**Hand-over: hull-cleaning robot for a rental firm**

I visited a firm that rents boat gear by the day from marina depots. Customers want to clean their yachts afloat without paying for a diver or a crane. The firm wants a tethered underwater robot that drives over the hull and takes off slime and young weed, steered from the pontoon. Users are beginners. Units get knocked, hauled in by the cable and put away wet.

What they need:

- **Hulls:** glass fibre, wood or aluminium, sides and bottom, without scratching the antifouling. Convex bilges down to 3.5 m radius.
- **Pace:** at least 0.25 m/s.
- **Growth:** marinas forbid leaving it in the water, so the robot keeps it. Users empty it with bare hands.
- **View:** the user must see the hull ahead in murky water.
- **Depth:** 10 m in sea water, IP68.
- **Weight:** 12 kg at most in air, and close to weightless in the sea.
- **Storage:** their transport crate is 470 x 470 x 360 mm inside.
- **Handling:** one gloved hand lifts it out still full of water, 250 N. Most of that water should be gone in 20 s. People will pull it in by the tether with 300 N.
- **Shore set, already owned:** 48 V DC supply, joystick with screen, and a 20 m tether, 7.6 mm thick, with two power cores, a command pair and a video pair. The robot may draw 210 W.
- **Repair:** depot staff change worn parts, or a single failed motor, with ordinary hand tools.

Volume is 300 a year for about three years. To meet their rental rate, each robot must cost us no more than EUR 1,500 to make, tooling included. Processes and suppliers are open.

**Design reasoning**

## What the hull and the rental counter ask

Four load cases size the structure: 1 bar on everything dry, 250 N on the handle, 300 N on the tether, and a stalled track. The cost limit counts against every extra motor, because each one under water brings a sealed shaft.

| Question | Option | At the brief's limits | Result |
|---|---|---|---|
| Holding on | Magnets | No pull on glass fibre, wood or aluminium | Out |
| | Thruster plus a separate collecting pump | Two motors share about 130 W; one more sealed shaft | Out on cost |
| | One propeller drawing through the belly | Presses and collects with one motor | Chosen |
| Driving | Four driven wheels | Four sealed gearmotors | Out on cost |
| | Two tracks | Two gearmotors; each track turns its front roller | Chosen |
| Dry space | A pod for each motor | Three housings and wet cables between them | Out |
| | One box | One lid seal, one board | Chosen |

## Holding on and collecting with one propeller

The propeller throws water out of the crown, away from the hull, and draws it in at the belly. A lip 8 to 11 mm off the hull encloses 259 x 163 mm, or 0.042 m². I estimate 41 N on the hull with a clean bag, of which 31 N is suction: 31 / 0.042 = 740 Pa. This is still to be tested.

The water lifts two rubber flaps, passes a 180 micron bag and leaves through the propeller. A foam seal between frame and hood, squeezed from 6 to 4 mm, keeps the pump from drawing more than a little round the bag.

The propeller is 67 mm across in a 69 mm duct. A seat on the pump's cap centres the duct, which floats 1 mm in the hood's opening.

## Two gearmotors turn tracks, rollers and brush

Each gearmotor gives 1.1 N·m at 156 rpm. Belt pulleys of 18 and 56 teeth make that 50 rpm and 3.4 N·m at the rear roller, rated 3 N·m after losses. The track moves 17 x 20 = 340 mm a turn, so the robot does 0.28 m/s.

Half the holding force is about 20 N a side. Even with a friction coefficient of 1, that needs 20 x 0.063 = 1.3 N·m. The brush, with one row at a time under about 7 N, adds up to 7 x 0.0275 x 56 / 18 = 0.6 N·m, which makes 1.9.

The half-rollers between the tracks carry rubber fingers and sponge. A central brush does the harder scrubbing. Its own motor would need a fourth sealed shaft, so a gear pair and a belt take its drive from each track motor. The gears reverse it: bristle speed is 0.45 m/s, so it wipes the hull at 0.45 + 0.28 = 0.73 m/s. Turning with the rollers it would manage only 0.17 m/s. The brush is split in the middle, because the tracks run in opposite directions in a turn.

Bristles reach 0.7 to 2.7 mm past the tread. With the axle 3 mm lower, only 0.6 mm would part the track from the brush spacers, and a 3.5 m bilge takes 3.2 mm. The side covers' slots therefore stop the axle at 2.7 mm, and worn strips are changed sooner. The brush axle moves on an arc about the idlers, so its belts stay tight at every setting.

## Weightless, with the foam inside the rollers

A 9.5 kg robot must displace 9.5 / 1.025 = 9.3 litres. The rollers need bulk anyway, so foam discs fill them: 4 x 0.66 = 2.6 litres, which lift about 2.5 kg net.

## Keeping three shafts dry

The two gearmotors lie end to end, 2 x 98 mm, between cap faces 238 mm apart. The pump motor stands in a tower on the lid. All three share one design of cap and shaft, 900 of each a year. Two seals in tandem, each rated 3 bar, face 1 bar.

Ribs on the box floor raise its second moment from 27 to 96 mm⁴ per 12 mm of width, so it bends about 3.5 times less than a plain 3 mm floor.

The caps are aluminium, to carry motor heat into the sea. Beside stainless shafts and screws they would corrode, so each has a zinc disc, 16 x 6 mm, on a seat cut bare after anodising. Its 7.6 g give 7.6 x 0.78 = 5.9 Ah. If 0.015 m² of wet metal takes 0.1 A/m², that is 1.5 mA, or about 3,900 hours under water. A hex key changes the disc once the track or the propeller is off.

Zinc works only under water. For storage, jointing compound goes where stainless heads, washers and studs bear on the aluminium, but not in the threads, which need their threadlocker.

## Lifting and hauling

- **Handle:** 250 N in the middle of a 172 mm span bends the 28 mm bar to 5 MPa. The hood hangs on two M4 screws: 125 / (4 x 3) = 10 MPa of bearing pressure in its 3 mm wall, before the handle's offset is counted.
- **Tether:** a steel strap takes the pull from a clamp into the frame, past every seal. In its 16 x 3 mm stem, 300 N gives 6 MPa of tension and 66 MPa of bending.
- **Water:** four drain valves of about 900 mm² each open when the robot leaves the sea.

## Materials and processes at 300 a year

| Pieces | Material | Process |
|---|---|---|
| Hood, handle cup | ASA | Vacuum forming, as both are plain skins without ribs or bosses |
| Frame, side covers, half-rollers, roller plugs, track wheels, filter holder | ASA | Injection moulding, 0.6° draft |
| Motor box, lid | PP-GF30 | Injection moulding |
| Pulleys, idlers | Acetal | Injection moulding; bores reamed |
| Tracks, finger wraps | Natural rubber | Compression moulding |
| Floats; sponges | HDPE foam; PVA foam | Cut |
| Motor caps | Aluminium 6061-T6 | Turned, hard-anodised; anode seat and M5 threads cut afterwards |
| Shafts, studs; axles | Stainless 316 | Turned; sawn and tapped |
| Brush cores | PVC | Extruded, ends reamed |
| Propeller, its cover, duct seat, holder locks, tether clamp | PA12 | Powder printing; no tools |
| Tether anchor, bag bracket, valve rods | Stainless 316 | Laser-cut, the first two bent |
| Handle; posts, spacers, camera rings, tether bush | HDPE; acetal | Turned |
| Filter bag, gussets | Nylon mesh | Hot-cut, sewn |
| Inlet valve; separators, hem ring, brush discs | EPDM; PP | Cut from sheet |
| Control board | FR4 | Etched and populated |

One side-cover mould serves both sides, because each cover has the brush slot and its mirror image.

Motors, belts, bearings, seals, polymer bushes, strip brushes, camera, lamps, connectors, drain valves, anodes and A4 screws are bought.

## Cables

The tether passes a bush in the crown and the clamp, and ends in a plug on the box lid. Camera and lamp cables have 350 mm loops, so the hood can be lifted and tipped before they are unplugged. Inside the box every motor has a lead with a plug. No cable crosses a driven joint.

## Building and servicing

The box goes into the frame first, then the traction units from the sides, then the lid with its pump. The shut box is tested by vacuum. Rollers, brush, belts, tracks and filter follow, then the side covers, which hold and tension the axles. The hood goes on last. It lifts clear along the tether after two screws and a quarter turn of the propeller cover, and the running gear stays set.

## Verdict on each target

The changes asked for below, for growth and for the weak spots, are not yet in the model that follows; they hold up its release.

| Target | Verdict |
|---|---|
| Holding and cleaning without scratches | To be tested; the hold weakens as the bag fills |
| 3.5 m bilge | To be tested. Driving over it, with the brush at its lowest, 3.6 - 3.2 = 0.4 mm is left between track and brush spacers, to be checked under load; they meet at about 3 m. Driving along it, the hull bulges 4 mm between the tracks; their grip there is to be tested |
| 0.25 m/s | Met, 0.28 |
| Growth kept, emptied by hand | Emptying met: two turn buttons release the filter. The share caught is to be tested, as the rollers brush outside the suction lip. Missed for what the trailing pair loosens, as that stays behind: fingers and sponges must give way to smooth sleeves, slim enough to clear the 4 mm bulge of a bilge. How the sleeves hold the floats, and what they do to the trim, is to be worked out; whether the central brush then cleans enough is to be tested |
| View ahead | Camera and two lamps; to be tested in murky water |
| 10 m, IP68 | To be tested, once the stress and creep of the box's floor and lid at 1 bar are worked out |
| 12 kg | Met, 9.5 kg |
| Weightless | To be trimmed in a tank |
| Crate | Met, 425 x 426 x 324 mm with the brush at its lowest |
| 250 N lift, 300 N haul | Stresses are low in the strap, 66 + 6 = 72 MPa against a yield of about 200, and in the handle's bar, 5 against about 25. At the hood's screws the handle's offset is still to be worked out; hood and clamp grip to be pull-tested |
| Drained in 20 s | Estimated 10 s, to be tested |
| Put away wet | To be tested: the caps' anodes and jointing compound are to be proved in wet, salty storage. Until then the robot must be rinsed and stored dry, which rental users can't be relied on to do, so release waits for that proof |
| Knocks | Not shown for hood, camera and lamps; the firm is to name a drop height to design and test for |
| Owned joystick and screen | The robot takes RS-485 commands and sends balanced video; whether both suit the shore set is to be asked of the firm |
| 48 V, 210 W | Kept by a cap, but not shown to allow the motors' full ratings: pump 130 W, tracks 58 W, camera and lamps 8 W leave 14 W for losses, of which the tether takes 4.4² x 0.47 Ω = 9 W. Both tracks at their limit would take 6 A x 48 V = 288 W, so the control board caps the total at 210 / 48 = 4.4 A, pump start included. That leaves the tracks their rated 3 N·m, above the 1.9 needed, if all losses stay within 14 W, which is to be measured |
| Hand tools | Met for tracks, belts, brushes and sponges; changing pressed-in seals or a motor is to be tried, as tether strap and box lid must come off to unplug a motor |
| EUR 1,500 | Not costed. The formed hood, shared caps and shafts, and brush without a motor serve it; eleven injection moulds are the main doubt, so their price, spread over 900 robots, must be known before release |

Weak spots still open:

- The brush stops when the robot stops; whether driving to and fro over a stubborn spot will do is a question for the firm.
- The shafts are not hardened, so the seals will wear them; their journals need a hard coating or a sleeve.
- There is no leak sensor; the box needs one on its floor, wired to the board.
- The tether bends to about 30 mm radius inside the hood, where five diameters would be 38 mm. Unless its maker allows that, the socket on the lid must move.
- At 0.1 bar of suction the edge of the filter opening may move about 4 mm, an estimate still to be tested; if it does, the frame's floor needs ribs there.

design.py (build123d, millimetres) builds the pieces and their assembly, and ends with product, the parts list, where each made piece names the folder of its shop programs. Its other words: bodies: what moves as one, the first standing still; joins: how the copies of a body hold; joints: a tree, each at 0 in the pose drawn; stops: copies that meet at the end of a range; couples: gears, screws, belts and cables; rolls: how it runs on the floor; order: each copy with the way it comes from, and how far; show: about six seconds of the product at work; along: threaded on before the wire is fixed; limbs: a latch, tab or flap that bends as part of its piece; yearly: how many are made in a year; spec: the ratings, loads, sizes and flows of such a product; turn: leaves its place by turning; drives: what moves each axis; harnesses: wires and cables with their ends, holds and runs, cut to length. Part 1 of 3:

FILE: design.py
"""Sail One hull-cleaning crawler. The hull is the floor.

The robot is laid out with x to its right, y forward and z away from the hull, and then turned by HEADING as a whole.
"""
import math

from build123d import *


HEADING = 180
WALL = 3
DRAFT = 0.6  # degrees, on moulded walls
SLOPE = math.tan(math.radians(DRAFT))
SIDES = (-1, 1)  # left, right; also rear, front
ON_BASE = (Align.CENTER, Align.CENTER, Align.MIN)
HANGING = (Align.CENTER, Align.CENTER, Align.MAX)

# Shell. Rows: height, half width at the rear and at the front, rear y, front y, fullness of the corners
RIM_Z, LEDGE_Z, CROWN_Z = 118, 158, 306
SKIRT_X, SKIRT_Y, SKIRT_LEAN_X, SKIRT_LEAN_Y, SKIRT_ROUND = 191, 190, 7, 17, 8
HOOD = [(140, 170, 160, -173, 160, 9), (175, 163, 150, -157, 155, 9), (210, 156, 139, -141, 148, 8.5), (243, 149, 125, -126, 136, 7.5),
        (271, 141, 104, -111, 117, 6), (291, 126, 76, -96, 91, 4.6), (302, 96, 52, -82, 67, 3.3), (CROWN_Z, 54, 46, -70, 49, 2.2)]
CHEEKS = [(141, 176, 178, -146, 166, 10), (171, 173, 176, -136, 165, 10), (199, 169, 173, -122, 161, 10), (223, 164, 168, -100, 150, 9),
          (242, 158, 159, -68, 128, 7), (254, 148, 144, -32, 97, 5), (259, 122, 116, 0, 64, 4)]
SNOUT = [(142, 92, 92, 20, 174, 7), (178, 88, 88, 20, 172, 7), (214, 82, 80, 20, 169, 6.5), (246, 76, 68, 22, 164, 5.5), (270, 70, 56, 28, 149, 4.5),
         (285, 58, 44, 38, 124, 3.5), (291, 36, 30, 54, 96, 2.6)]  # the camera's hump
NOSE_Y, NOSE_LEAN = 170, 5  # the hump's flat face
REAR_Y, REAR_Z, REAR_LEAN = -151, 186, 24.5  # the flat rear face, where the handle stands on it
HANDLE_D, HANDLE_LENGTH, HANDLE_OFF, POST_X, POST_D = 28, 210, 22, 86, 16
WINDOW_HALF, WINDOW_BELOW, WINDOW_ABOVE, WINDOW_ROUND, CUP_SCREW_X = 70, 28, 40, 14, 79  # the window reaches up to the screws, to leave 32 for the fingers
CUP_DEPTH, CUP_WALL, CUP_DRAFT, CUP_ROUND, CUP_HALF, CUP_LAP = 28, 2, 4, 8, 98, 7  # leaves 39 behind the bar
HANDLE_FLAT, HANDLE_THREAD = 11, 16  # from the bar's axis to the seats of its posts; M6
SHELL_SCREW_Z, SCALLOP_R = 136, 5.5  # one screw in the middle of each side holds the shell, through a scallop in the cover's edge
INSERT_D, INSERT_LENGTH = 5, 8  # its M4 insert in the frame
NOTCH_WIDTH, NOTCH_Z, NOTCH_ROUND = 9.5, 138, 2  # the skirt straddles the pads of the side covers, so it lifts off between them

# Side cover. Rows: depth from the rim, end radius, top, waist and skirt heights
COVER_X, COVER_DEPTH, COVER_WALL = 192, 20.5, 2.5
COVER = [(0, 48, 141, 19, 11), (8, 46, 137, 21, 12), (15, 42, 129, 24, 14), (COVER_DEPTH, 33, 116, 29, 18)]
GROOVES, GROOVE_PITCH, GROOVE_Z, GROOVE_LENGTH = 7, 11, 38, 270
TOP_SCREW_Y, TOP_SCREW_Z, TOP_SEAT = 88, 132, 4
BOSS_FOOT, BOSS_SEAT = 11.5, 14.5  # depths at which spacer and washer bear
AXLE_SLIDE = 1.2  # each roller axle shifts so far each way in its slots, to tension its belts or tracks
RECESS_WIDTH, RECESS_Z, RECESS_ROUND, BRUSH_SLOT = 26, 34.5, 9, 6  # for the brush screw; the slot's spare width lets the belt be drawn taut

# Rollers and tracks; places along the rear axle count from the middle of the robot. In front the half rollers are turned end for end
ROLLER_R, ROLLER_Y = 62, 150
HUB_X, WRAP_X, SPONGE_X, SEPARATOR_X, WHEEL_X, SEAT_X, RIM_X, WHEEL_END = 3, 20, 92, 154, 157, 169, 186, 189
HUB_R, HUB_NOTCHES, SEPARATOR_R, RIM_R, GUIDE_LIP = 54, 16, 58, 54.5, 2.5
FLOAT_R, FLOATS, TUBE_R, TUBE_BORE_R = 45, (25, 25, 25, 25, 20), 15.3, 13.3
FLOAT_PLAY = 3  # end room of the stack: each foam disc may be 0.5 over its thickness
FLOAT_X = SEPARATOR_X - sum(FLOATS) - FLOAT_PLAY
KEY_WIDTH, KEY_DEPTH, SLOT_DEPTH, SPIGOT = 6, 12, 12.5, 17
FLOAT_BORE_R, SPLINE_R, SPLINE_WIDTH = 15.8, 22, 4  # two ribs on the tube drive the float discs
FINS, FINGERS, WRAP_WALL, WRAP_BORE, SPONGE_BORE = 24, 6, 3.2, 87.8, 86.8  # free sizes; stretched over the floats, wrap and sponge stand 0.2 and 0.3 beyond the tracks
TABS, TAB_NECK, TAB_HEAD, TAB_REACH, TAB_PLAY = 3, 7, 15, 3.5, 0.6
TRACK_X, TRACK_WIDTH, TRACK_BAND, TRACK_PITCH, WHEEL_NOTCHES = 158, 27.5, 5, 20, 17  # fitted track and wheels share this pitch in the middle of the band, about which it bends
LUGS, TRACK_PITCH_R = WHEEL_NOTCHES + 4 * ROLLER_Y // TRACK_PITCH, WHEEL_NOTCHES * TRACK_PITCH / 2 / math.pi
SEAT_R, TRACK_FREE_R = TRACK_PITCH_R - TRACK_BAND / 2, TRACK_PITCH_R - 2
TOOTH_HEIGHT, TOOTH_TIP, TOOTH_PLAY = 2.3, 4.8, 2.6  # the play in a notch takes up the band's stretch under load
TREAD_R = 62.8  # over the lugs of a fitted track
AXLE_D, AXLE_HALF, AXLE_THREAD, SPACER_X = 10, 195, 14, 190.5
BUSH_D, BUSH_LENGTH, BRUSH_BUSH_LENGTH, BUSH_PRESS = 12, 12, 17, 0.04  # flanged polymer bushes 10 x 12, sold oversize for an H7 bore

# Drive train: T5 belts 10 wide, and a reversing pair of gears
BELT_PITCH, BELT_WIDTH, BELT_CORD = 5, 10, 0.42
WHEEL_TEETH, DRIVE_TEETH, BRUSH_TEETH, DRIVE_BELT_TEETH, BRUSH_BELT_TEETH = 56, 18, 14, 88, 30
MODULE, PINION_TEETH, IDLER_TEETH, GEAR_X, GEAR_WIDTH = 1.5, 22, 22, 170.5, 7.5
DRIVE_BELT_X, BRUSH_BELT_X, BRUSH_PULLEY_X = 163.5, 151, 145.5
MOTOR_X, MOTOR_Y, MOTOR_Z, GEARMOTOR_D, GEARMOTOR_LENGTH = 119, -28.5, 86, 42, 98
GEAR_CENTRES = MODULE * (PINION_TEETH + IDLER_TEETH) / 2
STUD_LENGTH, STUD_COLLAR, IDLER_BORE = 37, 3.7, 8.2
IDLER_Z, BRUSH_CENTRES = MOTOR_Z - GEAR_CENTRES, (BRUSH_BELT_TEETH - BRUSH_TEETH) * BELT_PITCH / 2

# Central brush
BRUSH_R, CORE_R, CORE_BORE, CORE_X, CORE_END, BRUSH_END, BRUSH_SPACER_X, BRUSH_AXLE_HALF = 27.5, 12, 11, 2.2, 143.5, 156, 157.5, 187.5
STRIPS, TUFTS, TUFT_PITCH, TUFT_ROOT_D, TUFT_TIP_D, DOG, END_DISC = 5, 24, 5.2, 2, 4.6, 6, 1
T_FLOOR, T_SHOULDER, T_HEAD, T_NECK, T_PLAY = 7.8, 10, 6.6, 4.2, 0.3  # the core's T-slots, and the play a side that an extruded slot needs
# The axle is set on an arc about the idlers, so its belts stay taut. At its highest and at its lowest, as drawn, the bristles reach 0.7 and 2.7 past the tread.
# The slot's last centre is BRUSH_STOP: its end then meets the screw at the lowest setting, which keeps the spacers off the track in a bilge of 3.5 m
BRUSH_HIGH, BRUSH_STOP, BRUSH_AT = ((MOTOR_Y + math.sqrt(BRUSH_CENTRES ** 2 - (IDLER_Z - z) ** 2), z) for z in (26, 24.32, 24))

# Motor cap and drive shaft, shared by all three motors; lengths count from the motor's face
CAP_BORE, CAP_SPIGOT, CAP_D, CAP_FLANGE, CAP_NOSE_D, CAP_NOSE = 50, 14.5, 76, 22.5, 27, 37.5
CAP_SCREW_R, MOTOR_SCREW_R, PILOT_D = 30.5, 17.5, 25
ANODE_D, ANODE_HEIGHT, ANODE_X, ANODE_SINK = 16, 6, 28.5, 0.5  # a zinc disc, sunk in a seat that is cut bare after anodising
RING_GROOVE_D, RING_GROOVE_Z, RING_GROOVE_WIDTH = 47, 3.5, 2.8  # O-ring 47 x 2
BEARING_D, BEARING_Z, BEARING_WIDTH, SEAL_D, SEAL_WIDTH, SEALS = 19, 19.5, 5, 22, 6, 2  # bearing 6800, and two pressure seals 10 x 22 x 6 with grease between them
SEAL_Z = CAP_NOSE - SEALS * SEAL_WIDTH
SHAFT_D, FLAT, SOCKET_D, SOCKET_Z, SOCKET_END, SET_SCREW_Z = 8, 3.2, 16.5, 4, 18, 11
JOURNAL_D, SHOULDER_Z, HUB_Z, HUB_LENGTH, HUB_PLAY, SHAFT_END, SHAFT_THREAD = 10, 38, 39, 20, 0.02, 58.5, 10
PIN_D, PIN_LENGTH, PIN_Z, PIN_SLOT_DEPTH = 3, 18, 42, 5  # the cross pin that drives pulley or propeller

# Frame
FLOOR_Z, DECK_Z, TUB_X, TUB_Y, TUNNEL_R, TUNNEL_WALL, TUNNEL_SPARE = 16, 130, 130, 82, 28.5, 2.5, 3.5  # spare room behind the brush, for weed that it carries round
HATCH_Y, HATCH_HALF, HATCH_WIDTH, LOCK_X, LOCK_WIDTH, LOCK_LENGTH, PIVOT_D, PIVOT_GAP = 57, 108, 42, 121, 12, 12, 8, 2
SADDLE_X, CRADLE_HALF, CRADLE_DEPTH = 80, 29, 4.5
HOOD_SEAL_Z, HOOD_SEAL_WIDTH, HOOD_SEAL_HEIGHT, HOOD_SEAL_GAP, COAMING_WALL, COAMING_ROUND = 145.5, 9, 6, 4, 2.2, 3
BEAM_WALL, BEAM_TAIL, BEAM_SHOULDER, DECK_RIBS = 2.6, 65, 20, (-104, -40, 0, 40, 104)  # the shell's ledge rests on beams and ribs, which bear the pump's suction
PAD_WIDTH, PAD_LENGTH, INSERT_PAD_WIDTH, INSERT_PAD_LENGTH = 8.5, 20, 10, 13
LIP_Z, LIP_WALL, BILGE_R, BILGE_Z = 7, 2.1, 1000, 10.5  # a lip round the belly spreads the suction over it; its sides are arched to clear a bilge of this radius
LIP_X, LIP_Y = (half + WALL - (DECK_Z - LIP_Z) * SLOPE - LIP_WALL for half in (TUB_X, TUB_Y))
DRAIN_R, DRAIN_PORT_R, DRAIN_HUB_R, DRAIN_SPOKE, DRAIN_STEM = 23, 20, 5.5, 2.5, 5
WALL_DRAIN_Y, WALL_DRAIN_Z, DECK_DRAIN_X, DECK_DRAIN_Y, WEEP_X, WEEP_Y, WEEP_D = 53.5, 42, 72, 109, 150, 169, 3

# Motor box
BOX_HALF, BOX_Y, BOX_WIDTH, BOX_Z, JOINT_Z, LID_Z, BOX_ROUND = 117, -13, 106, 57.5, 123, 143, 8
BOX_FLANGE, FLANGE_WALL, SCREW_LINE, TOWER_R, FLOOR_RIBS, RIB_PITCH, RIB_HEIGHT, GUSSET_HEIGHT = 11.5, 4, 6.5, 38, 17, 12, 3.5, 35
BOX_SCREWS = [*((x, BOX_Y + side * (BOX_WIDTH / 2 + SCREW_LINE)) for side in SIDES for x in range(-115, 116, 46)), *((side * (BOX_HALF + SCREW_LINE), 10) for side in SIDES)]
BOARD_LENGTH, BOARD_WIDTH, BOARD_THICKNESS, BOARD_Y, BOARD_Z = 216, 41, 1.6, 14.5, 67
BOARD_HOLES = [(x, side * 15.5) for x in (-103, 0, 103) for side in SIDES]
TETHER_SOCKET, TEST_PORT = (49, -47), (76, 16)
SMALL_SOCKETS = [(-54, 16), (-98, 16), (-76, 16)]  # camera, left lamp, right lamp

# Pump
PUMP_Z, PUMP_D, PUMP_LENGTH = 236, 63, 125
PROPELLER_R, PROPELLER_HUB_R, PROPELLER_PITCH, BLADES, BLADE_SPAN, BLADE_Z, BLADE_CAMBER = 33.5, 11, 56, 3, 68, 13, 1.5
GRILLE_R, GRILLE_HEIGHT, GRILLE_HUB_R, GRILLE_RINGS, GRILLE_BAR = 42, 14, 11, 3, 1.2
DUCT_R, DUCT_OUTER_R, DUCT_DEPTH, OUTLET_R, CATCH_R, CATCH_WIDTH = 34.5, 37.2, 29, 38.2, 41.2, 10  # the duct floats 1 in the outlet
VANES, VANE_WIDTH, DUCT_SEAT_R, DUCT_SEAT_DEPTH, DUCT_SEAT_FOOT, DUCT_SEAT_PLAY = 12, 2, 41, 6, 2.5, 0.2
DETENT_WIDTH, DETENT_LENGTH, DETENT_R, SLIT = 12, 20, 38.9, 0.7

# Filter
HOLDER_WALL, VALVE_Z, VALVE_THICKNESS, ROD_Y, ROD_X, ROD_LENGTH = 2.5, 30, 1.5, -14, 96, 86
HEM_RING, HEM_GRIP, ROD_SEAT, ROD_SEAT_D = 1, 0.1, 1.2, 5
PLATE_Z, PLATE_LENGTH, PLATE_WIDTH = FLOOR_Z - HEM_RING - HOLDER_WALL, 2 * HATCH_HALF + 10, HATCH_WIDTH + 6
COLLAR_HALF, COLLAR_WIDTH, COLLAR_ROUND = HATCH_HALF - 2.5, HATCH_WIDTH - 5, 4.5
INLET_X, INLET_Y, INLET_LENGTH, INLET_WIDTH = 56, 3.5, 86, 23
BRACKET_Y, BRACKET_HEIGHT, BRACKET_HALF, BRACKET_STEM, BRACKET_BAR, BRACKET_TOE, SHEET = 12, 142, 92, 16, 10, 7, 1.5
MESH, BAG_LEAN, BAG_SEAM = 0.5, 11, 5.5

# Camera and lamps
CAMERA_Z, CAMERA_R, CAMERA_HOLE, RING_D, RING_HEIGHT, RING_RECESS, RING_BORE, RING_SCREW_R = 208, 23, 48, 70, 8, 5.6, 45, 29
CAMERA_BACK, LAMP_X, LAMP_DROP, LAMP_HOLE, LAMP_BACK = 30, 50, 15, 16.5, 24
NUT_POCKET, RING_POCKET, WET_CABLE_D, SERVICE_LOOP = 7.4, 2.5, 4, 350

# Tether
TETHER_Y, TETHER_D, TETHER_TOP, TETHER_DRIFT, BUSH_HEAD_D, BUSH_HEAD, BUSH_SHANK = -56, 7.6, 430, 13, 22, 6, 13
ANCHOR_Z, ANCHOR_SHEET, ANCHOR_WIDTH, ANCHOR_STEM, ANCHOR_HEAD, ANCHOR_KNEE, ANCHOR_BEND, ANCHOR_LEG = 108, 3, 32, 16, 20, 24, 7, 146
CLAMP_SCREW_X, CLAMP_HEIGHT, CLAMP_POCKET, CLAMP_SQUEEZE = 9.5, 15, 4, 1


def tan(degrees):
    return math.tan(math.radians(degrees))


def polar(radius, degrees):
    return Vector(radius, 0).rotate(Axis.Z, degrees)


def dome(rows, inset, count=48):
    """A smooth body through level rows, flat on top; inset moves its skin inward."""
    def ring(z, wide, narrow, rear, front, fullness):
        ways = [polar(1, 90 + 360 * k / count) for k in range(count)]
        ways = [w / (abs(w.X) ** fullness + abs(w.Y) ** fullness) ** (1 / fullness) for w in ways]
        return [Vector((wide + narrow + (narrow - wide) * w.Y) / 2 * w.X, (front + rear + (front - rear) * w.Y) / 2, z) for w in ways]

    rings, wires = [ring(*row) for row in rows], []
    for i, points in enumerate(rings):
        moved = []
        for k, point in enumerate(points):
            up = rings[min(i + 1, len(rings) - 1)][k] - rings[max(i - 1, 0)][k]
            out = (points[(k + 1) % count] - points[k - 1]).cross(up).normalized()
            if i == 0:
                out = Vector(out.X, out.Y) / (1 - out.Z ** 2)
            moved.append(point - (Vector(0, 0, 1) if points is rings[-1] else out) * inset)
        wires.append(Wire([Edge.make_spline(moved, periodic=True, parameters=list(range(count + 1)))]))
    return Solid.make_loft(wires)


def pillow(bottom, top, radius):
    """The block between two outlines, grown all round by a radius."""
    return offset(Solid.make_loft([Wire.make_polygon(bottom), Wire.make_polygon(top)], ruled=True), radius, kind=Kind.ARC, mode=Mode.PRIVATE)


def both_sides(points):
    """Points on the right, followed by their mirror images on the left."""
    return [*points, *((-p[0], *p[1:]) for p in reversed(points) if p[0])]


def skirt_x(z):
    return SKIRT_X - (z - RIM_Z) * tan(SKIRT_LEAN_X)


def skirt_y(z):
    return SKIRT_Y - (z - RIM_Z) * tan(SKIRT_LEAN_Y)


def across(size, lean):
    """The level width of a layer that leans."""
    return size / math.cos(math.radians(lean))


def skirt_form(inset):
    def level(z):
        x, y = skirt_x(z) - across(SKIRT_ROUND, SKIRT_LEAN_X), skirt_y(z) - across(SKIRT_ROUND, SKIRT_LEAN_Y)
        return both_sides([(x, -y, z), (x, y, z)])
    return pillow(level(RIM_Z - 20), level(LEDGE_Z - SKIRT_ROUND), SKIRT_ROUND - inset)


def shell_form(inset, bottom=RIM_Z):
    """The solid hood: its outside at inset 0, the forming tool at one wall."""
    hood = dome(HOOD, inset).split(REAR.offset(-inset), Keep.BOTTOM)
    snout = dome(SNOUT, inset).split(NOSE.offset(-inset), Keep.BOTTOM)
    skirt = skirt_form(inset).split(Plane.XY.offset(bottom))
    with BuildPart() as form:
        add([hood, dome(CHEEKS, inset), snout, skirt])
    return form.part


NOSE = Plane((0, NOSE_Y - (CAMERA_Z - LEDGE_Z) * tan(NOSE_LEAN), CAMERA_Z), (-1, 0, 0), (0, 1, tan(NOSE_LEAN)))
REAR = Plane((0, REAR_Y, REAR_Z), (1, 0, 0), (0, -1, tan(REAR_LEAN)))
POSTS, CUP_SCREWS = ([Vector(side * x, y) for side in SIDES] for x, y in ((POST_X, 0), (CUP_SCREW_X, WINDOW_ABOVE)))
CUP_HOLES = [(at, d) for d, places in ((6.6, POSTS), (3.4, CUP_SCREWS)) for at in places]
RING_SCREWS = [polar(RING_SCREW_R, a) for a in (90, 210, 330)]
LAMPS = [Vector(-side * LAMP_X, -LAMP_DROP) for side in SIDES]
NOSE_HOLES = [(NOSE.from_local_coords(at), NOSE.z_dir, d) for d, places in ((CAMERA_HOLE, [(0, 0)]), (4.5, RING_SCREWS), (LAMP_HOLE, LAMPS)) for at in places]
SHELL_SCREWS = [Plane((side * skirt_x(SHELL_SCREW_Z), 0, SHELL_SCREW_Z), (0, 1, 0), (side, 0, tan(SKIRT_LEAN_X))) for side in SIDES]
SHELL_HOLES = [*((REAR.from_local_coords(at), REAR.z_dir, d) for at, d in CUP_HOLES), *((at.origin, at.z_dir, 4.5) for at in SHELL_SCREWS)]


def outlet():
    """The opening in the crown, with two notches for the propeller cover's catches. The tether's plug passes through it, and a slot leads the cable to its bush."""
    with BuildSketch() as opening:
        Circle(OUTLET_R)
        RectangleRounded(CATCH_WIDTH + 4, 2 * CATCH_R + 1.4, 2.5)
        Rectangle(TETHER_D + 0.4, -TETHER_Y, align=(Align.CENTER, Align.MAX))
        with Locations((0, TETHER_Y)):
            Circle(8.25)
    return opening.sketch


def window():
    """The opening behind the handle."""
    with BuildSketch() as opening:
        with Locations((0, (WINDOW_ABOVE - WINDOW_BELOW) / 2)):
            RectangleRounded(2 * WINDOW_HALF, WINDOW_ABOVE + WINDOW_BELOW, WINDOW_ROUND)
    return opening.sketch


def make_shell():
    outside, inside = (shell_form(inset).faces().sort_by(Axis.Z) for inset in (0, WALL))
    rim = Face(outside[0].outer_wire(), [inside[0].outer_wire()])
    faces = [rim, *(Face.extrude(Edge.make_circle(d / 2, Plane(at, z_dir=way)), -way * WALL) for at, way, d in NOSE_HOLES)]
    for skin, inset in ((outside, 0), (inside, WALL)):  # the hump's flat face is pierced for camera and lamps
        mouths = [Wire.make_circle(d / 2, Plane(at - way * inset, z_dir=way)) for at, way, d in NOSE_HOLES]
        flat = skin.filter_by(GeomType.PLANE).filter_by(NOSE)[0]
        faces += [flat.make_holes(mouths), *(face for face in skin[1:] if face != flat)]
    with BuildPart() as shell:
        add(Solid(Shell(faces)))
        extrude(Pos(Z=CROWN_Z) * outlet(), 2 * WALL, both=True, mode=Mode.SUBTRACT)
        extrude(REAR * window(), WALL + 1, both=True, mode=Mode.SUBTRACT)
        for at, way, diameter in SHELL_HOLES:
            with Locations(Plane(at, z_dir=way)):
                Cylinder(diameter / 2, 3 * WALL, mode=Mode.SUBTRACT)
        with BuildSketch(Plane.YZ):
            with Locations(*((end * TOP_SCREW_Y, RIM_Z) for end in SIDES)):
                RectangleRounded(NOTCH_WIDTH, 2 * (NOTCH_Z - RIM_Z), NOTCH_ROUND)
        extrude(amount=SKIRT_X + 1, both=True, mode=Mode.SUBTRACT)
    return shell.part


def cup_form(grow):
    """The finger room behind the handle, hanging from z = 0; grown by a wall, the outside of its cup."""
    with BuildPart() as form:
        extrude(offset(window(), grow, mode=Mode.PRIVATE) if grow else window(), -CUP_DEPTH - grow, taper=CUP_DRAFT)
        fillet(form.edges().group_by(Axis.Z)[0], CUP_ROUND + grow)
    return form.part


def cup_flange():
    with BuildSketch() as flange:
        with Locations((0, (WINDOW_ABOVE - WINDOW_BELOW) / 2)):
            Rectangle(2 * CUP_HALF, WINDOW_ABOVE + WINDOW_BELOW + 2 * CUP_LAP)
    return flange.sketch


def make_handle_cup():
    """Closes the window from inside, and backs the shell under the handle's screws"""
    outside, inside, flange = cup_form(CUP_WALL), cup_form(0), cup_flange()
    with BuildPart() as cup:
        extrude(flange, -CUP_WALL)
        add(outside)
        add(inside, mode=Mode.SUBTRACT)
        for at, diameter in CUP_HOLES:
            with Locations(at):
                Hole(diameter / 2)
    return cup.part


def cover_form(inset):
    """The solid side cover, z outward from its rim; with an inset, the room inside it."""
    wires = []
    for (depth, radius, top, waist, skirt), sink in zip(COVER, (0.1, 0.35, 0.7, 1)):
        step = inset * (1 - sink * sink / 2)
        end = [tuple(Vector(ROLLER_Y, ROLLER_R) + polar(radius - step, a))[:2] for a in range(-90, 61, 30)]
        half = [(0, skirt + step), (30, skirt + step), (55, skirt + step), (70, skirt + step + 1), (88, waist + step - 1), (112, waist + step - 1), *end,
                (138, (top + ROLLER_R + radius) / 2 - step - 1), (95, top - step - 2), (50, top - step), (0, top - step)]
        points = [Vector(u, v, depth - inset * sink) for u, v in both_sides(half)]
        if not wires:
            knots = [sum((b - a).length for a, b in zip(points[:k], [*points[1:], points[0]])) for k in range(len(points) + 1)]
        wires.append(Wire([Edge.make_spline(points, periodic=True, parameters=knots)]))
    return Solid.make_loft(wires)


def outline(points, plane=Plane.XZ):
    """A face through corner points; on XZ it is the half section of a round piece."""
    return Face(Wire.make_polygon([plane.from_local_coords(tuple(p)) for p in points]))


def turned(points):
    with BuildPart() as piece:
        revolve(outline(points), Axis.Z)
    return piece.part


def peg(radius, height):
    """A round boss or core pin with draft, from its root on z = 0; a negative height hangs."""
    return Solid.make_cone(radius, radius - abs(height) * SLOPE, abs(height), Plane((0, 0, 0), (0.6, 0.8, 0), (0, 0, height)))


def tapered(length, width, radius, root, tip, y=0, slope=SLOPE):
    """A block with round corners that narrows by the draft from height root to height tip."""
    with BuildSketch(Plane((0, y, root), (1, 0, 0), (0, 0, tip - root))) as level:
        RectangleRounded(length, width, radius)
    return Solid.extrude_taper(level.sketch.face(), (0, 0, tip - root), math.degrees(math.atan(slope)))


def between(first, second):
    """The solid between two outlines of corner points."""
    return Solid.make_loft([Wire.make_polygon(first), Wire.make_polygon(second)], ruled=True)


def rib(x0, x1, thickness, root, tip):
    """A rib along x with draft all round."""
    less = abs(tip - root) * SLOPE * 1.2
    return between(*([(x0 + d, d - thickness / 2, z), (x1 - d, d - thickness / 2, z), (x1 - d, thickness / 2 - d, z), (x0 + d, thickness / 2 - d, z)] for z, d in ((root, 0), (tip, less))))


def notched(radius, count, depth, mouth, floor, root, tip):
    """A drum with cross grooves, drafted from height root to height tip."""
    def groove(z):
        more, flare = (z - root) / (tip - root) * abs(tip - root) * SLOPE, (mouth - floor) / 2 / depth
        half = [(radius - depth - more, floor / 2 + more), (radius + 1 - more, mouth / 2 + flare + more)]
        return [*((x, -y, z) for x, y in half), *((x, y, z) for x, y in reversed(half))]
    past = math.copysign(1, tip - root)
    cutter = between(groove(root - past), groove(tip + past))
    with BuildPart() as drum:
        with Locations((0, 0, root)):
            add(peg(radius, tip - root))
        with PolarLocations(0, count):
            add(cutter, mode=Mode.SUBTRACT)
    return drum.part


def pitch_r(teeth):
    return teeth * BELT_PITCH / 2 / math.pi


def pulley(teeth, root, tip):
    """T5 pulley teeth."""
    return notched(pitch_r(teeth) - BELT_CORD, teeth, 1.6, 3.1, 1.7, root, tip)


def gear(teeth, z):
    """Involute teeth of 20 degrees with 0.25 of backlash to a pair, the first on x."""
    pitch, involute = MODULE * teeth / 2, lambda a: math.tan(a) - a
    base, root, tip = pitch * math.cos(math.radians(20)), pitch - 1.25 * MODULE, pitch + MODULE
    radii = [base + (tip - base) * k / 4 for k in range(5)]
    halves = [math.degrees((math.pi * MODULE / 2 - 0.125) / 2 / pitch + involute(math.radians(20)) - involute(math.acos(base / r))) for r in radii]
    edges = []
    for k in range(teeth):
        middle, step = 360 * k / teeth, 360 / teeth
        up, down = ([polar(r, middle + way * h) for r, h in zip(radii, halves)] for way in SIDES)
        feet = [polar(root, middle + a) for a in (-halves[0], halves[0], step / 2, step - halves[0])]
        edges += [Edge.make_line(feet[0], up[0]), Edge.make_spline(up), Edge.make_three_point_arc(up[-1], polar(tip, middle), down[-1]),
                  Edge.make_spline(down[::-1]), Edge.make_line(down[0], feet[1]), Edge.make_three_point_arc(*feet[1:])]
    return Pos(0, 0, z) * Face(Wire(edges))


def loop(first, second, span):
    """The face that a band encloses round two wheels of these radii."""
    turn = 90 - math.degrees(math.asin((first - second) / span))
    a, b, c, d = polar(first, turn), polar(first, -turn), Vector(span, 0) + polar(second, -turn), Vector(span, 0) + polar(second, turn)
    return Face(Wire([Edge.make_three_point_arc(a, (-first, 0), b), Edge.make_line(b, c), Edge.make_three_point_arc(c, (span + second, 0), d), Edge.make_line(d, a)]))


def along_loop(first, second, span, count, phase=0):
    """Even places round that band, x pointing outward; the first lies phase degrees past the back of the first wheel."""
    slant = math.degrees(math.asin((first - second) / span))
    back, run, front = math.radians(90 + slant) * first, span * math.cos(math.radians(slant)), math.radians(90 - slant) * second
    half, places = back + run + front, []
    for k in range(count):
        s = (math.radians(phase) * first + 2 * half * k / count + half) % (2 * half) - half
        way, s = math.copysign(1, s), abs(s)
        angle = 180 + math.degrees(min(s, back) / first + max(s - back - run, 0) / second)
        at = Vector(span, 0) + polar(second, angle) if s > back + run else polar(first, angle) + polar(max(s - back, 0), slant)
        places.append(Location((at.X, way * at.Y), way * angle))
    return places


def pin_slot(z, play):
    """The blind slot for the cross pin, in a hub whose inner face is at z."""
    return Pos(Z=z) * rib(-PIN_LENGTH / 2 - 0.4, PIN_LENGTH / 2 + 0.4, PIN_D + play, 0, PIN_SLOT_DEPTH)


def hub_bore(z):
    """The half section of that hub's reamed bore, with its lead-in."""
    return outline([(0, z), (SHAFT_D / 2 + 0.4, z), (SHAFT_D / 2, z + 0.4), (SHAFT_D / 2, z + HUB_LENGTH), (0, z + HUB_LENGTH)])


def on_axis(side, x, y, z, turn=0):
    """A place on a cross axis: the piece's z points outward on that side, its x forward, raised by turn."""
    return Plane((side * x, y, z), (0, *tuple(polar(1, turn))[:2]), (side, 0, 0)).location


def brush_recess(grow, floor):
    """The recess for the brush screw, open toward the hull; grown by a wall, its outside."""
    return tapered(RECESS_WIDTH + 2 * grow, 2 * (RECESS_Z + grow), RECESS_ROUND + grow, COVER_DEPTH + 1, floor)


def scallop(grow):
    """The way to the shell's screw, in the cover's top edge; grown by a wall, its outside."""
    radius = SCALLOP_R + grow
    return tapered(2 * radius, 2 * radius + 20, radius - 0.5, COVER_DEPTH, -2, SHELL_SCREW_Z + 10)


def make_side_cover():
    outside, inside = cover_form(0), cover_form(COVER_WALL)
    recesses, recess_walls = [brush_recess(0, WALL), scallop(0)], [brush_recess(COVER_WALL, -2), scallop(COVER_WALL)]
    seats, tops = [(end * ROLLER_Y, ROLLER_R) for end in SIDES], [(end * TOP_SCREW_Y, TOP_SCREW_Z) for end in SIDES]
    with BuildPart() as bosses:
        with Locations(*((*at, COVER_DEPTH) for at in seats)):
            add(peg(9, BOSS_FOOT - COVER_DEPTH))
        with Locations(*((*at, COVER_DEPTH) for at in tops)):
            add(peg(7, -COVER_DEPTH - 2))
        add(recess_walls)
    with BuildPart() as cover:
        add(outside)
        add(inside - bosses.part, mode=Mode.SUBTRACT)
        add(recesses, mode=Mode.SUBTRACT)
        with BuildSketch(Plane.YZ):  # grooves between the ribs
            with Locations(*((GROOVE_Z + k * GROOVE_PITCH, COVER_DEPTH) for k in range(GROOVES))):
                Polygon((-0.6, -0.9), (0.6, -0.9), (2, 0.9), (-2, 0.9), align=None)
        grooves = extrude(amount=GROOVE_LENGTH / 2, both=True, mode=Mode.PRIVATE)
        add(grooves, mode=Mode.SUBTRACT)
        with Locations(*((*at, COVER_DEPTH + 1) for at in seats)):
            add(peg(6.5, BOSS_SEAT - COVER_DEPTH - 1), mode=Mode.SUBTRACT)
        with Locations(*((*at, COVER_DEPTH + 1) for at in tops)):
            add(peg(4.6, TOP_SEAT - COVER_DEPTH - 1), mode=Mode.SUBTRACT)
        with BuildSketch():
            with Locations(*seats):  # the rear axle is drawn back until its belts are taut, then the front one forward for the tracks
                SlotCenterToCenter(2 * AXLE_SLIDE, 5.3)
            rise, run = BRUSH_HIGH[1] - BRUSH_STOP[1], BRUSH_HIGH[0] - BRUSH_STOP[0]
            for side in SIDES:  # the brush's arc, so short that it is cut straight, and its mirror image for the cover on the other side
                with Locations((side * (BRUSH_HIGH[0] + BRUSH_STOP[0]) / 2, (BRUSH_HIGH[1] + BRUSH_STOP[1]) / 2)):
                    SlotCenterToCenter(math.hypot(run, rise), BRUSH_SLOT, rotation=side * math.degrees(math.atan2(rise, run)))
            with Locations(*tops):
                Circle(2.2)
        extrude(amount=COVER_DEPTH, both=True, mode=Mode.SUBTRACT)
    return cover.part


def make_handle():
    with BuildPart() as handle:
        with BuildSketch(Plane.XZ):
            SlotOverall(HANDLE_LENGTH, HANDLE_D, rotation=90)
            split(bisect_by=Plane.YZ)
        revolve(axis=Axis.Z)
        with Locations(*(Plane((0, HANDLE_FLAT, side * POST_X), z_dir=(0, 1, 0)) for side in SIDES)):
            Cylinder(POST_D / 2, 5, align=ON_BASE, mode=Mode.SUBTRACT)
            Cylinder(3, HANDLE_THREAD, align=HANGING, mode=Mode.SUBTRACT)
            Cylinder(2.5, HANDLE_THREAD + 2, align=HANGING, mode=Mode.SUBTRACT)
    return handle.part


def sleeve(outside, bore, length, edge=0.5):
    return [(bore / 2, 0), (outside / 2 - edge, 0), (outside / 2, edge), (outside / 2, length - edge), (outside / 2 - edge, length), (bore / 2, length)]


POST = (POST_D - 0.2, 6.6, HANDLE_OFF - HANDLE_FLAT)
ROLLER_SPACER = (17, 5.5, COVER_X + BOSS_FOOT - SPACER_X)
BRUSH_SPACER, BRUSH_SLEEVE_D = (17, 5.5, COVER_X - BRUSH_SPACER_X), 13.2
SKID_D, SKID_LENGTH = 20, 10  # on the brush spacer, over the track's smooth band


def make_handle_post():
    return turned(sleeve(*POST))


def axle_spacer(sizes, socket):
    """It sits on the end of its axle."""
    with BuildPart() as spacer:
        revolve(outline(sleeve(*sizes)), Axis.Z)
        Cylinder(AXLE_D / 2 + 0.1, socket, align=ON_BASE, mode=Mode.SUBTRACT)
    return spacer.part


def make_roller_spacer():
    return axle_spacer(ROLLER_SPACER, AXLE_HALF - SPACER_X)


def make_brush_spacer():
    """A bilge tighter than about 3 m lifts the track's lower run onto its skid, which bears on the smooth band; it is slim where the teeth pass under it"""
    socket = BRUSH_AXLE_HALF - BRUSH_SPACER_X
    blank, relief = axle_spacer(BRUSH_SPACER, socket), ring(BRUSH_SPACER[0] + 2, BRUSH_SLEEVE_D, socket + 1)
    with BuildPart() as spacer:
        add(blank)
        add(relief, mode=Mode.SUBTRACT)
        revolve(outline(sleeve(SKID_D, BRUSH_SLEEVE_D, SKID_LENGTH)), Axis.Z)
    return spacer.part


def tunnel(radius):
    """The arch over the central brush in all its settings, right across the robot."""
    (front, z), rear = BRUSH_HIGH, BRUSH_AT[0] - TUNNEL_SPARE
    spread = across(radius, 3) + z * tan(3)
    with BuildPart() as arch:
        with BuildSketch(Plane.YZ):
            with BuildLine():
                ahead, behind = CenterArc((front, z), radius, 3, 87), CenterArc((rear, z), radius, 90, 87)
                Line(ahead @ 1, behind @ 0)
                Polyline(behind @ 1, (rear - spread, 0), (front + spread, 0), ahead @ 0)
            make_face()
        extrude(amount=TUB_X + 20, both=True)
    return arch.part


def belly_room():
    """The suction chamber inside the lip. It takes in the brush tunnel, whose ends let only the core pass."""
    within, arch, mouths = tapered(2 * LIP_X, 2 * LIP_Y, 4.6, LIP_Z, BOX_Z), tunnel(TUNNEL_R), tunnel(CORE_R + 1.5)
    with BuildPart() as room:
        Box(2 * TUB_X, 2 * TUB_Y, FLOOR_Z, align=ON_BASE)
        add(arch)
        add(within, mode=Mode.INTERSECT)
        add(mouths)
        with BuildSketch(Plane.YZ):
            with Locations((0, BILGE_Z - BILGE_R)):
                Circle(BILGE_R)
        extrude(amount=TUB_X + 20, both=True)
    return room.part


def tub_room():
    arch = tunnel(TUNNEL_R + TUNNEL_WALL)
    with BuildPart() as room:
        add(tapered(2 * TUB_X, 2 * TUB_Y, 5, DECK_Z, FLOOR_Z + WALL))
        fillet(room.edges().group_by(Axis.Z)[0], 1)
        add(arch, mode=Mode.SUBTRACT)
    return room.part


def hatch():
    return tapered(2 * HATCH_HALF, HATCH_WIDTH, 3, FLOOR_Z + WALL, FLOOR_Z, HATCH_Y)


CAP_SCREWS = [polar(CAP_SCREW_R, a) for a in range(45, 360, 90)]
MOTOR_SCREWS = [polar(MOTOR_SCREW_R, a) for a in range(45, 360, 90)]
INSERTS = [at.offset(-WALL) for at in SHELL_SCREWS]
WALL_DRAINS = [Plane((side * (TUB_X + WALL - (DECK_Z - WALL_DRAIN_Z) * SLOPE), WALL_DRAIN_Y, WALL_DRAIN_Z), (0, 1, 0), (side, 0, -SLOPE)) for side in SIDES]
DECK_DRAINS = [Plane((side * DECK_DRAIN_X, DECK_DRAIN_Y, DECK_Z - WALL), (1, 0, 0), (0, 0, -1)) for side in SIDES]
COAMING = [2 * (skirt(HOOD_SEAL_Z) - across(WALL, lean) - HOOD_SEAL_GAP) for skirt, lean in ((skirt_x, SKIRT_LEAN_X), (skirt_y, SKIRT_LEAN_Y))]
ANCHOR = Plane((0, (DECK_Z - ANCHOR_Z) * SLOPE - TUB_Y, ANCHOR_Z), (-1, 0, 0), (0, 1, SLOPE))  # on the inside of the tub's rear wall
CLAMP_SCREWS = [Vector(side * CLAMP_SCREW_X, 0) for side in SIDES]


def drain_ports():
    """Six windows round the hole for a drain valve's stem, through a wall that hangs from z = 0."""
    with BuildPart() as ports:
        with BuildSketch(Plane.XY.offset(1)):
            Circle(DRAIN_PORT_R)
            Circle(DRAIN_HUB_R, mode=Mode.SUBTRACT)
            with PolarLocations(0, 3):
                Rectangle(2 * DRAIN_R, DRAIN_SPOKE, mode=Mode.SUBTRACT)
            Circle(DRAIN_STEM / 2)
        extrude(amount=-WALL - 2, taper=1)
    return ports.part


def frame_bores(side):
    """What the side cores form: the bore and screw holes of a motor cap, a drain, and the pilots of two cover screws and an insert."""
    ports, insert = drain_ports(), INSERTS[1].offset(-INSERT_LENGTH / 2).origin
    with BuildPart() as bores:
        with Locations(on_axis(side, MOTOR_X + CAP_SPIGOT, MOTOR_Y, MOTOR_Z)):
            Cone(CAP_BORE / 2 + 0.6, CAP_BORE / 2 + 1, 6, align=HANGING)
            with Locations(*CAP_SCREWS):
                add(peg(2.4, -6))
        with Locations(on_axis(side, *WALL_DRAINS[1].origin)):
            add(ports)
        with Locations(*(on_axis(side, COVER_X + 2, end * TOP_SCREW_Y, TOP_SCREW_Z) for end in SIDES)):
            add(peg(1.74, 1 - PAD_LENGTH))
        with Locations(on_axis(side, COVER_X + 2, 0, insert.Z)):
            add(peg(1.6, insert.X - INSERT_LENGTH / 2 - COVER_X - 2))
    return bores.part


def deck_beam(start, shoulder, end, top=LEDGE_Z - WALL):
    """A deep rib along x on the deck; it rises from start to its full height at shoulder."""
    less = (top - DECK_Z) * SLOPE * 1.2
    return between(*([(x, d - BEAM_WALL / 2, z), (end - d, d - BEAM_WALL / 2, z), (end - d, BEAM_WALL / 2 - d, z), (x, BEAM_WALL / 2 - d, z)]
                     for x, z, d in ((start, DECK_Z, 0), (shoulder, top, less))))


def deck_beams():
    """Eight beams carry the tub's walls on to the coaming, and ribs stiffen the deck between them. Those under the handle's cup are lower."""
    end_x, end_y = (size / 2 - 1.7 for size in COAMING)
    cross, lengthwise = (deck_beam(half - BEAM_TAIL, half - BEAM_SHOULDER, end) for half, end in ((TUB_X, end_x), (TUB_Y, end_y)))
    beams = []
    for turn in (0, 180):
        beams += [Rot(Z=turn) * Pos(Y=side * (TUB_Y + WALL / 2)) * cross for side in SIDES]
        beams += [Rot(Z=turn + 90) * Pos(Y=side * (TUB_X + WALL / 2)) * lengthwise for side in SIDES]
        beams.append(Rot(Z=turn) * deck_beam(TUB_X + 1, TUB_X + BEAM_SHOULDER, end_x))
        for x in DECK_RIBS:
            top = HOOD_SEAL_Z if turn and abs(x) < CUP_HALF else LEDGE_Z - WALL
            beams.append(Rot(Z=turn + 90) * Pos(Y=x) * deck_beam(TUB_Y + 1, TUB_Y + BEAM_SHOULDER, end_y, top))
    return beams


def moulded_frame():
    """A tub with a lip, a deck out to the shell, a brush tunnel, a filter hatch and two central roller supports."""
    room, belly, opening, bores, ports, beams = tub_room(), belly_room(), hatch(), [frame_bores(side) for side in SIDES], drain_ports(), deck_beams()
    deck_x, deck_y, under = skirt_x(DECK_Z) - WALL - 0.6, skirt_y(DECK_Z) - WALL - 0.7, DECK_Z - WALL
    top = HOOD_SEAL_Z + HOOD_SEAL_WIDTH / 2
    coaming = tapered(*COAMING, COAMING_ROUND, DECK_Z, top) - tapered(*(size - 2 * COAMING_WALL for size in COAMING), 1, top, DECK_Z)
    with BuildPart() as support:
        add(rib(TUB_Y - 1, ROLLER_Y + 14, 4.8, under, ROLLER_R - 10), rotation=(0, 0, 90))
        with BuildSketch(Plane.YZ):
            with Locations((ROLLER_Y, ROLLER_R - 0.1)):
                SlotCenterToCenter(2 * AXLE_SLIDE, AXLE_D + 0.2)
                Polygon(*both_sides([(6.2 + AXLE_SLIDE, -11), (5.09 + AXLE_SLIDE, 0.3)]), align=None)
        extrude(amount=5, both=True, mode=Mode.SUBTRACT)
    with BuildPart() as pads:  # for the shell's insert, and for the screws of a side cover
        add(rib(INSERTS[1].origin.X - INSERT_PAD_LENGTH, deck_x, INSERT_PAD_WIDTH, DECK_Z, HOOD_SEAL_Z - HOOD_SEAL_WIDTH / 2 - 0.3))
        split(bisect_by=INSERTS[1], keep=Keep.BOTTOM)
        with Locations((0, -TOP_SCREW_Y), (0, TOP_SCREW_Y)):
            add([rib(COVER_X - PAD_LENGTH, COVER_X, PAD_WIDTH, DECK_Z, tip) for tip in (TOP_SCREW_Z + 4.5, under)])
    with BuildPart() as frame:
        add(tapered(2 * (TUB_X + WALL), 2 * (TUB_Y + WALL), 8, DECK_Z, LIP_Z))
        add(tapered(2 * deck_x, 2 * deck_y, 6, DECK_Z, under))
        add(coaming)  # carries the hood seal
        add(beams)
        with PolarLocations(0, 2):
            add(support.part)
            add(pads.part)
        with BuildSketch(Plane.YZ):  # flat seats for the motor caps
            with Locations((MOTOR_Y, MOTOR_Z)):
                Circle(CAP_D / 2 - 1)
                Rectangle(CAP_D - 2, under + 1 - MOTOR_Z, align=(Align.CENTER, Align.MIN))
        extrude(amount=MOTOR_X + CAP_SPIGOT, both=True)
        add([room, belly, opening, *bores], mode=Mode.SUBTRACT)
        with Locations(*DECK_DRAINS):
            add(ports, mode=Mode.SUBTRACT)
        crest = BRUSH_HIGH[1] + TUNNEL_R + 0.5
        with Locations(*(Location((side * SADDLE_X, 0), 90) for side in SIDES)):  # saddles under the motor box
            add([rib(-8, 8, 2, crest, BOX_Z), rib(-TUB_Y, 14 + BOX_Y - BOX_WIDTH / 2, 2.2, FLOOR_Z + WALL, BOX_Z)])
        for y, root, thickness in ((MOTOR_Y - CRADLE_HALF, FLOOR_Z + WALL, 3), (MOTOR_Y + CRADLE_HALF, crest, 2.1)):  # the box's collars slide down between these ribs
            with Locations(*(Location((0, y), 90 - 90 * side) for side in SIDES)):
                add(rib(TUB_X - CRADLE_DEPTH - 1, TUB_X + 1, thickness, root, MOTOR_Z + 4))
        with Locations(*((side * LOCK_X, HATCH_Y, FLOOR_Z) for side in SIDES)):
            add(peg(LOCK_WIDTH / 2, PLATE_Z - FLOOR_Z))  # bearings of the holder's locks
            with Locations((0, 0, PLATE_Z - FLOOR_Z)):
                add(peg(PIVOT_D / 2 + 0.3, 8), mode=Mode.SUBTRACT)
        with Locations(*((side * LOCK_X, -HATCH_Y, FLOOR_Z) for side in SIDES)):  # two slots empty the well behind the tunnel
            add(tapered(3 * WEEP_D, WEEP_D, 1.2, 0, WALL + 1), mode=Mode.SUBTRACT)
        with Locations((0, 0, under)):  # weep holes empty the deck's corners
            with GridLocations(2 * WEEP_X, 2 * WEEP_Y, 2, 2):
                add(peg(WEEP_D / 2, WALL), mode=Mode.SUBTRACT)
    return frame.part


def make_frame():
    moulding = moulded_frame()
    with BuildPart() as frame:
        add(moulding)
        with Locations(*(ANCHOR.location * Pos(at) for at in CLAMP_SCREWS)):  # for the tether anchor
            Cylinder(2.75, 3 * WALL, mode=Mode.SUBTRACT)
        with Locations(*INSERTS):
            Cylinder(INSERT_D / 2, INSERT_LENGTH + 1, align=HANGING, mode=Mode.SUBTRACT)
    return frame.part


def make_hood_seal():
    """Stuck round the coaming; the shell's skirt squeezes it by a third, so that the pump draws only through the filter. Hollow, but drawn solid"""
    with BuildPart() as seal:
        with BuildSketch(mode=Mode.PRIVATE) as line:
            RectangleRounded(*COAMING, COAMING_ROUND)
        with BuildSketch(Plane((COAMING[0] / 2, 0, 0), (1, 0, 0), (0, -1, 0))):
            SlotOverall(2 * HOOD_SEAL_HEIGHT, HOOD_SEAL_WIDTH)
            split(bisect_by=Plane.YZ)
        sweep(path=line.wire())
    return seal.part


def make_half_roller():
    """The notched white flange and the tube that carries the float discs; either end takes the track wheel or the plug.

    In front the flange's lip keeps the track from running inward, as the separator does at the rear.
    """
    web, taper = FLOAT_X - 2.5, (WHEEL_X - FLOAT_X) * SLOPE
    flange = notched(HUB_R - 0.1, HUB_NOTCHES, 1.2, 6, 4, HUB_X + 7, WRAP_X)
    with BuildPart() as roller:
        with Locations((0, 0, HUB_X)):
            Cone(HUB_R + 0.1, HUB_R - 0.1, 7, align=ON_BASE)
            add(peg(SEPARATOR_R, GUIDE_LIP))
        add(flange)
        revolve(outline([(0, WRAP_X), (FLOAT_R, WRAP_X), (FLOAT_R - 0.15, FLOAT_X), (TUBE_R + taper, FLOAT_X), (TUBE_R, WHEEL_X), (0, WHEEL_X)]), Axis.Z)
        add(between(*([(x, y, z) for x, y in both_sides([(SPLINE_WIDTH / 2 - less, less - SPLINE_R), (SPLINE_WIDTH / 2 - less, SPLINE_R - less)])]
                      for z, less in ((FLOAT_X, 0), (SEPARATOR_X, taper)))))
        revolve(outline([(TUBE_R, HUB_X), (HUB_R - 3.1, HUB_X), (HUB_R - 3.3, WRAP_X - 2.5), (FLOAT_R - 2.5, WRAP_X - 2.5), (FLOAT_R - 2.7, web), (TUBE_R + 0.35, web)]), Axis.Z, mode=Mode.SUBTRACT)
        revolve(outline([(0, HUB_X), (TUBE_BORE_R, HUB_X), (TUBE_BORE_R - 0.33, FLOAT_X), (TUBE_BORE_R - taper, FLOAT_X), (TUBE_BORE_R, WHEEL_X), (0, WHEEL_X)]), Axis.Z, mode=Mode.SUBTRACT)
        for mouth, floor in ((HUB_X, HUB_X + SLOT_DEPTH), (WHEEL_X, WHEEL_X - SLOT_DEPTH)):  # slots for the keys
            add(rib(-20, 20, KEY_WIDTH + 0.3, mouth, floor), mode=Mode.SUBTRACT)
    return roller.part


def make_roller_plug():
    """Carries the inner bush; its keys bottom in the tube's slots"""
    with BuildPart() as plug:
        add([peg(TUBE_BORE_R - 0.1, SLOT_DEPTH), rib(-TUBE_R + 0.3, TUBE_R - 0.3, KEY_WIDTH, 0, SLOT_DEPTH)])
        revolve(coring(8.3, 11, 0, SLOT_DEPTH - 2.3), Axis.Z, mode=Mode.SUBTRACT)
        revolve(outline([(0, 0), (BUSH_D / 2 + 0.5, 0), (BUSH_D / 2, 0.5), (BUSH_D / 2, SLOT_DEPTH), (0, SLOT_DEPTH)]), Axis.Z, mode=Mode.SUBTRACT)
    return plug.part

def make_track_wheel():
    """Keyed spigot, belt pulley, notched track seat and outer flange."""
    notch = TOOTH_TIP + TOOTH_PLAY
    teeth, seat = pulley(WHEEL_TEETH, SEAT_X, WHEEL_X), notched(SEAT_R, WHEEL_NOTCHES, TOOTH_HEIGHT + 0.5, notch + 2, notch, RIM_X, SEAT_X)
    web, start = WHEEL_X + WALL, WHEEL_X - SPIGOT
    with BuildPart() as wheel:
        add([teeth, seat])
        revolve(outline([(0, RIM_X), (RIM_R - 0.1, RIM_X), (RIM_R, WHEEL_END), (0, WHEEL_END)]), Axis.Z)
        revolve(outline([(0, start), (TUBE_BORE_R - 1, start), (TUBE_BORE_R - 0.3, start + 1), (TUBE_BORE_R - 0.1, WHEEL_X), (0, WHEEL_X)]), Axis.Z)
        add(rib(-TUBE_R + 0.3, TUBE_R - 0.3, KEY_WIDTH, WHEEL_X, WHEEL_X - KEY_DEPTH))
        revolve(outline([(9.35, web), (40, web), (40.15, SEAT_X + 2.5), (SEAT_R - 5.2, SEAT_X + 2.5), (SEAT_R - 5, WHEEL_END), (9, WHEEL_END)]), Axis.Z, mode=Mode.SUBTRACT)
        with PolarLocations(0, 6):  # spokes
            add(rib(8, 41, 1.8, web, SEAT_X + 2.5))
        revolve(outline([(0, start), (10.6, start), (10.4, WHEEL_X), (6.65, WHEEL_X), (6.4, WHEEL_END - BUSH_LENGTH), (BUSH_D / 2, WHEEL_END - BUSH_LENGTH),
                         (BUSH_D / 2, WHEEL_END - 0.5), (BUSH_D / 2 + 0.5, WHEEL_END), (0, WHEEL_END)]), Axis.Z, mode=Mode.SUBTRACT)
    return wheel.part


def float_disc(thickness):
    """Slit, to push on over the roller's tube, and keyed on its ribs. Stiff closed-cell HDPE foam of 80 kg/m3, which loses about 2 % at 1 bar"""
    with BuildPart() as disc:
        with BuildSketch():
            Circle(FLOAT_R)
            Circle(FLOAT_BORE_R, mode=Mode.SUBTRACT)
            RectangleRounded(SPLINE_WIDTH, 2 * SPLINE_R + 1, 0.5, mode=Mode.SUBTRACT)
            Rectangle(FLOAT_R + 1, 1, align=(Align.MIN, Align.CENTER), mode=Mode.SUBTRACT)
        extrude(amount=thickness)
    return disc.part


def make_thick_float():
    return float_disc(FLOATS[0])


def make_thin_float():
    return float_disc(FLOATS[-1])


def ring(outside, bore, height):
    with BuildPart() as piece:
        with BuildSketch():
            Circle(outside / 2)
            Circle(bore / 2, mode=Mode.SUBTRACT)
        extrude(amount=height)
    return piece.part


def make_separator():
    return ring(2 * SEPARATOR_R, 2 * TUBE_R + 0.4, WHEEL_X - SEPARATOR_X)


def make_sponge():
    return ring(2 * ROLLER_R, SPONGE_BORE, SEPARATOR_X - SPONGE_X)


WRAP_WIDTH = SPONGE_X - WRAP_X


def finger_row(shift):
    """One fin of the brush wrap, on x."""
    with BuildPart() as row:
        with BuildSketch(Plane.XZ):
            with Locations((FLOAT_R + 1, 0)):
                Rectangle(ROLLER_R - FLOAT_R - 1.1, WRAP_WIDTH, align=(Align.MIN, Align.MIN))
            with Locations(*((ROLLER_R, WRAP_WIDTH / FINGERS * (k + shift)) for k in range(FINGERS - int(shift)))):
                Polygon((0, -1.8), (0, 1.8), (-8, 1), (-8, -1), align=None, mode=Mode.SUBTRACT)
        extrude(amount=1, both=True)
    return row.part


def tabbed_end(grow):
    """The end of the mat that carries the T-shaped tabs, which point along x; grown by their play, it is what the other end leaves free."""
    with BuildSketch() as end:
        with Locations((grow - TAB_REACH, 0)):
            Rectangle(TAB_REACH + grow, WRAP_WIDTH, align=(Align.MAX, Align.MIN))
        with Locations(*((0, WRAP_WIDTH * (k + 0.5) / TABS) for k in range(TABS))):
            Rectangle(2 * TAB_REACH, TAB_NECK + 2 * grow)
            with Locations((TAB_REACH / 2, 0)):
                Rectangle(TAB_REACH + 2 * grow, TAB_HEAD + 2 * grow)
    return end.sketch


def make_brush_wrap():
    """Rows of rubber fingers on a mat; three tabs button into its other end."""
    rows, seam = [finger_row(1), Rot(Z=360 / FINS) * finger_row(0.5)], tabbed_end(TAB_PLAY) - tabbed_end(0)
    with BuildPart() as wrap:
        add(ring(WRAP_BORE + 2 * WRAP_WALL, WRAP_BORE, WRAP_WIDTH))
        extrude(Plane.YZ * seam, ROLLER_R, mode=Mode.SUBTRACT)
        with PolarLocations(0, FINS // 2, 180 / FINS):
            add(rows)
    return wrap.part


def make_track():
    """80 Shore, drawn at its free size: the wheels stretch it by 1.4 % to its pitch, and to 18 N in each run. It passes on 36 N before a run goes slack."""
    half, tread = TRACK_BAND / 2, TREAD_R - TRACK_PITCH_R
    places = along_loop(TRACK_FREE_R, TRACK_FREE_R, 2 * ROLLER_Y, 2 * LUGS)[1::2]
    with BuildPart() as track:
        with BuildSketch():
            add(loop(TRACK_FREE_R + half, TRACK_FREE_R + half, 2 * ROLLER_Y))
            with Locations(*places):  # cross lugs
                Polygon((half - 1, -5), (tread, -3), (tread, 3), (half - 1, 5), align=None)
            add(loop(TRACK_FREE_R - half, TRACK_FREE_R - half, 2 * ROLLER_Y), mode=Mode.SUBTRACT)
        extrude(amount=TRACK_WIDTH)
        with BuildSketch(Plane.XY.offset(TRACK_WIDTH)):  # teeth for the wheels' notches
            with Locations(*places):
                Polygon((-half - TOOTH_HEIGHT, -TOOTH_TIP / 2), (1 - half, -3.6), (1 - half, 3.6), (-half - TOOTH_HEIGHT, TOOTH_TIP / 2), align=None)
        extrude(amount=SEAT_X + 1 - TRACK_X - TRACK_WIDTH)
    return track.part


def axle(half):
    with BuildPart() as rod:
        Cylinder(AXLE_D / 2, 2 * half)
        chamfer(rod.edges().filter_by(GeomType.CIRCLE), 0.5)
        with Locations(*(Plane((0, 0, side * half), z_dir=(0, 0, side)) for side in SIDES)):
            Cylinder(2.5, AXLE_THREAD, align=HANGING, mode=Mode.SUBTRACT)
            Cylinder(2.1, AXLE_THREAD + 2.5, align=HANGING, mode=Mode.SUBTRACT)
    return rod.part


def make_roller_axle():
    return axle(AXLE_HALF)


def make_brush_axle():
    return axle(BRUSH_AXLE_HALF)


def t_slot(play, top):
    """The slot for a strip brush, on x; less a play, what slides in it."""
    half = [(T_FLOOR + play, T_HEAD / 2 - play), (T_SHOULDER - play, T_HEAD / 2 - play), (T_SHOULDER - play, T_NECK / 2 - play), (top, T_NECK / 2 - play)]
    return [*((x, -y) for x, y in half), *reversed(half)]


def core_section():
    with BuildSketch() as section:
        Circle(CORE_R)
        Circle(CORE_BORE / 2, mode=Mode.SUBTRACT)
        with PolarLocations(0, STRIPS):
            Polygon(*t_slot(0, CORE_R + 1), align=None, mode=Mode.SUBTRACT)
    return section.sketch


def make_brush_core():
    """An extrusion with an undersize bore; each end is reamed H7 for its bush"""
    section, length = core_section(), CORE_END - CORE_X
    with BuildPart() as core:
        extrude(section, length)
        with Locations(-Plane.XY, Plane.XY.offset(length)):
            CounterSinkHole(BUSH_D / 2, BUSH_D / 2 + 0.5, BRUSH_BUSH_LENGTH, 90)
    return core.part


def make_strip_brush():
    """It slides into a T-slot of the core, between the end disc and the pulley's dog. Its tufts bend on the hull, a row under about 7 N, but are drawn solid"""
    with BuildPart() as strip:
        extrude(outline(t_slot(T_PLAY, CORE_R), Plane.XY), CORE_END - CORE_X - DOG - 2 * T_PLAY, dir=(0, 0, 1))
        with Locations(*(Plane((CORE_R, 0, TUFT_PITCH * (k + 0.5)), z_dir=(1, 0, 0)) for k in range(TUFTS))):
            Cone(TUFT_ROOT_D / 2, TUFT_TIP_D / 2, BRUSH_R - CORE_R, align=ON_BASE)
    return strip.part


def make_brush_disc():
    """Closes the T-slots at the inner end, under the flange of the bush"""
    return ring(2 * CORE_R, BUSH_D + 0.2, END_DISC)


def make_brush_pulley():
    """Its dogs enter the core's slots, and its bush reaches on into the core and centres it."""
    teeth = pulley(BRUSH_TEETH, BRUSH_PULLEY_X, BRUSH_END)
    dog = between(*([(*p, z) for p in t_slot(play, CORE_R - play)] for play, z in ((T_PLAY, CORE_END), (T_PLAY + 0.1, CORE_END - DOG))))
    with BuildPart() as wheel:
        add(teeth)
        with Locations((0, 0, CORE_END)):
            add(peg(CORE_R + 0.5, BRUSH_PULLEY_X - CORE_END))
        with PolarLocations(0, STRIPS):
            add(dog)
        revolve(outline([(0, CORE_END), (BUSH_D / 2, CORE_END), (BUSH_D / 2, BRUSH_END - 0.5), (BUSH_D / 2 + 0.5, BRUSH_END), (0, BRUSH_END)]), Axis.Z, mode=Mode.SUBTRACT)
    return wheel.part


def coring(inner, outer, mouth, floor):
    """The half section of a ring-shaped pocket that keeps a moulded wheel's walls even."""
    less = abs(mouth - floor) * SLOPE
    return outline([(inner, mouth), (outer, mouth), (outer - less, floor), (inner + less, floor)])
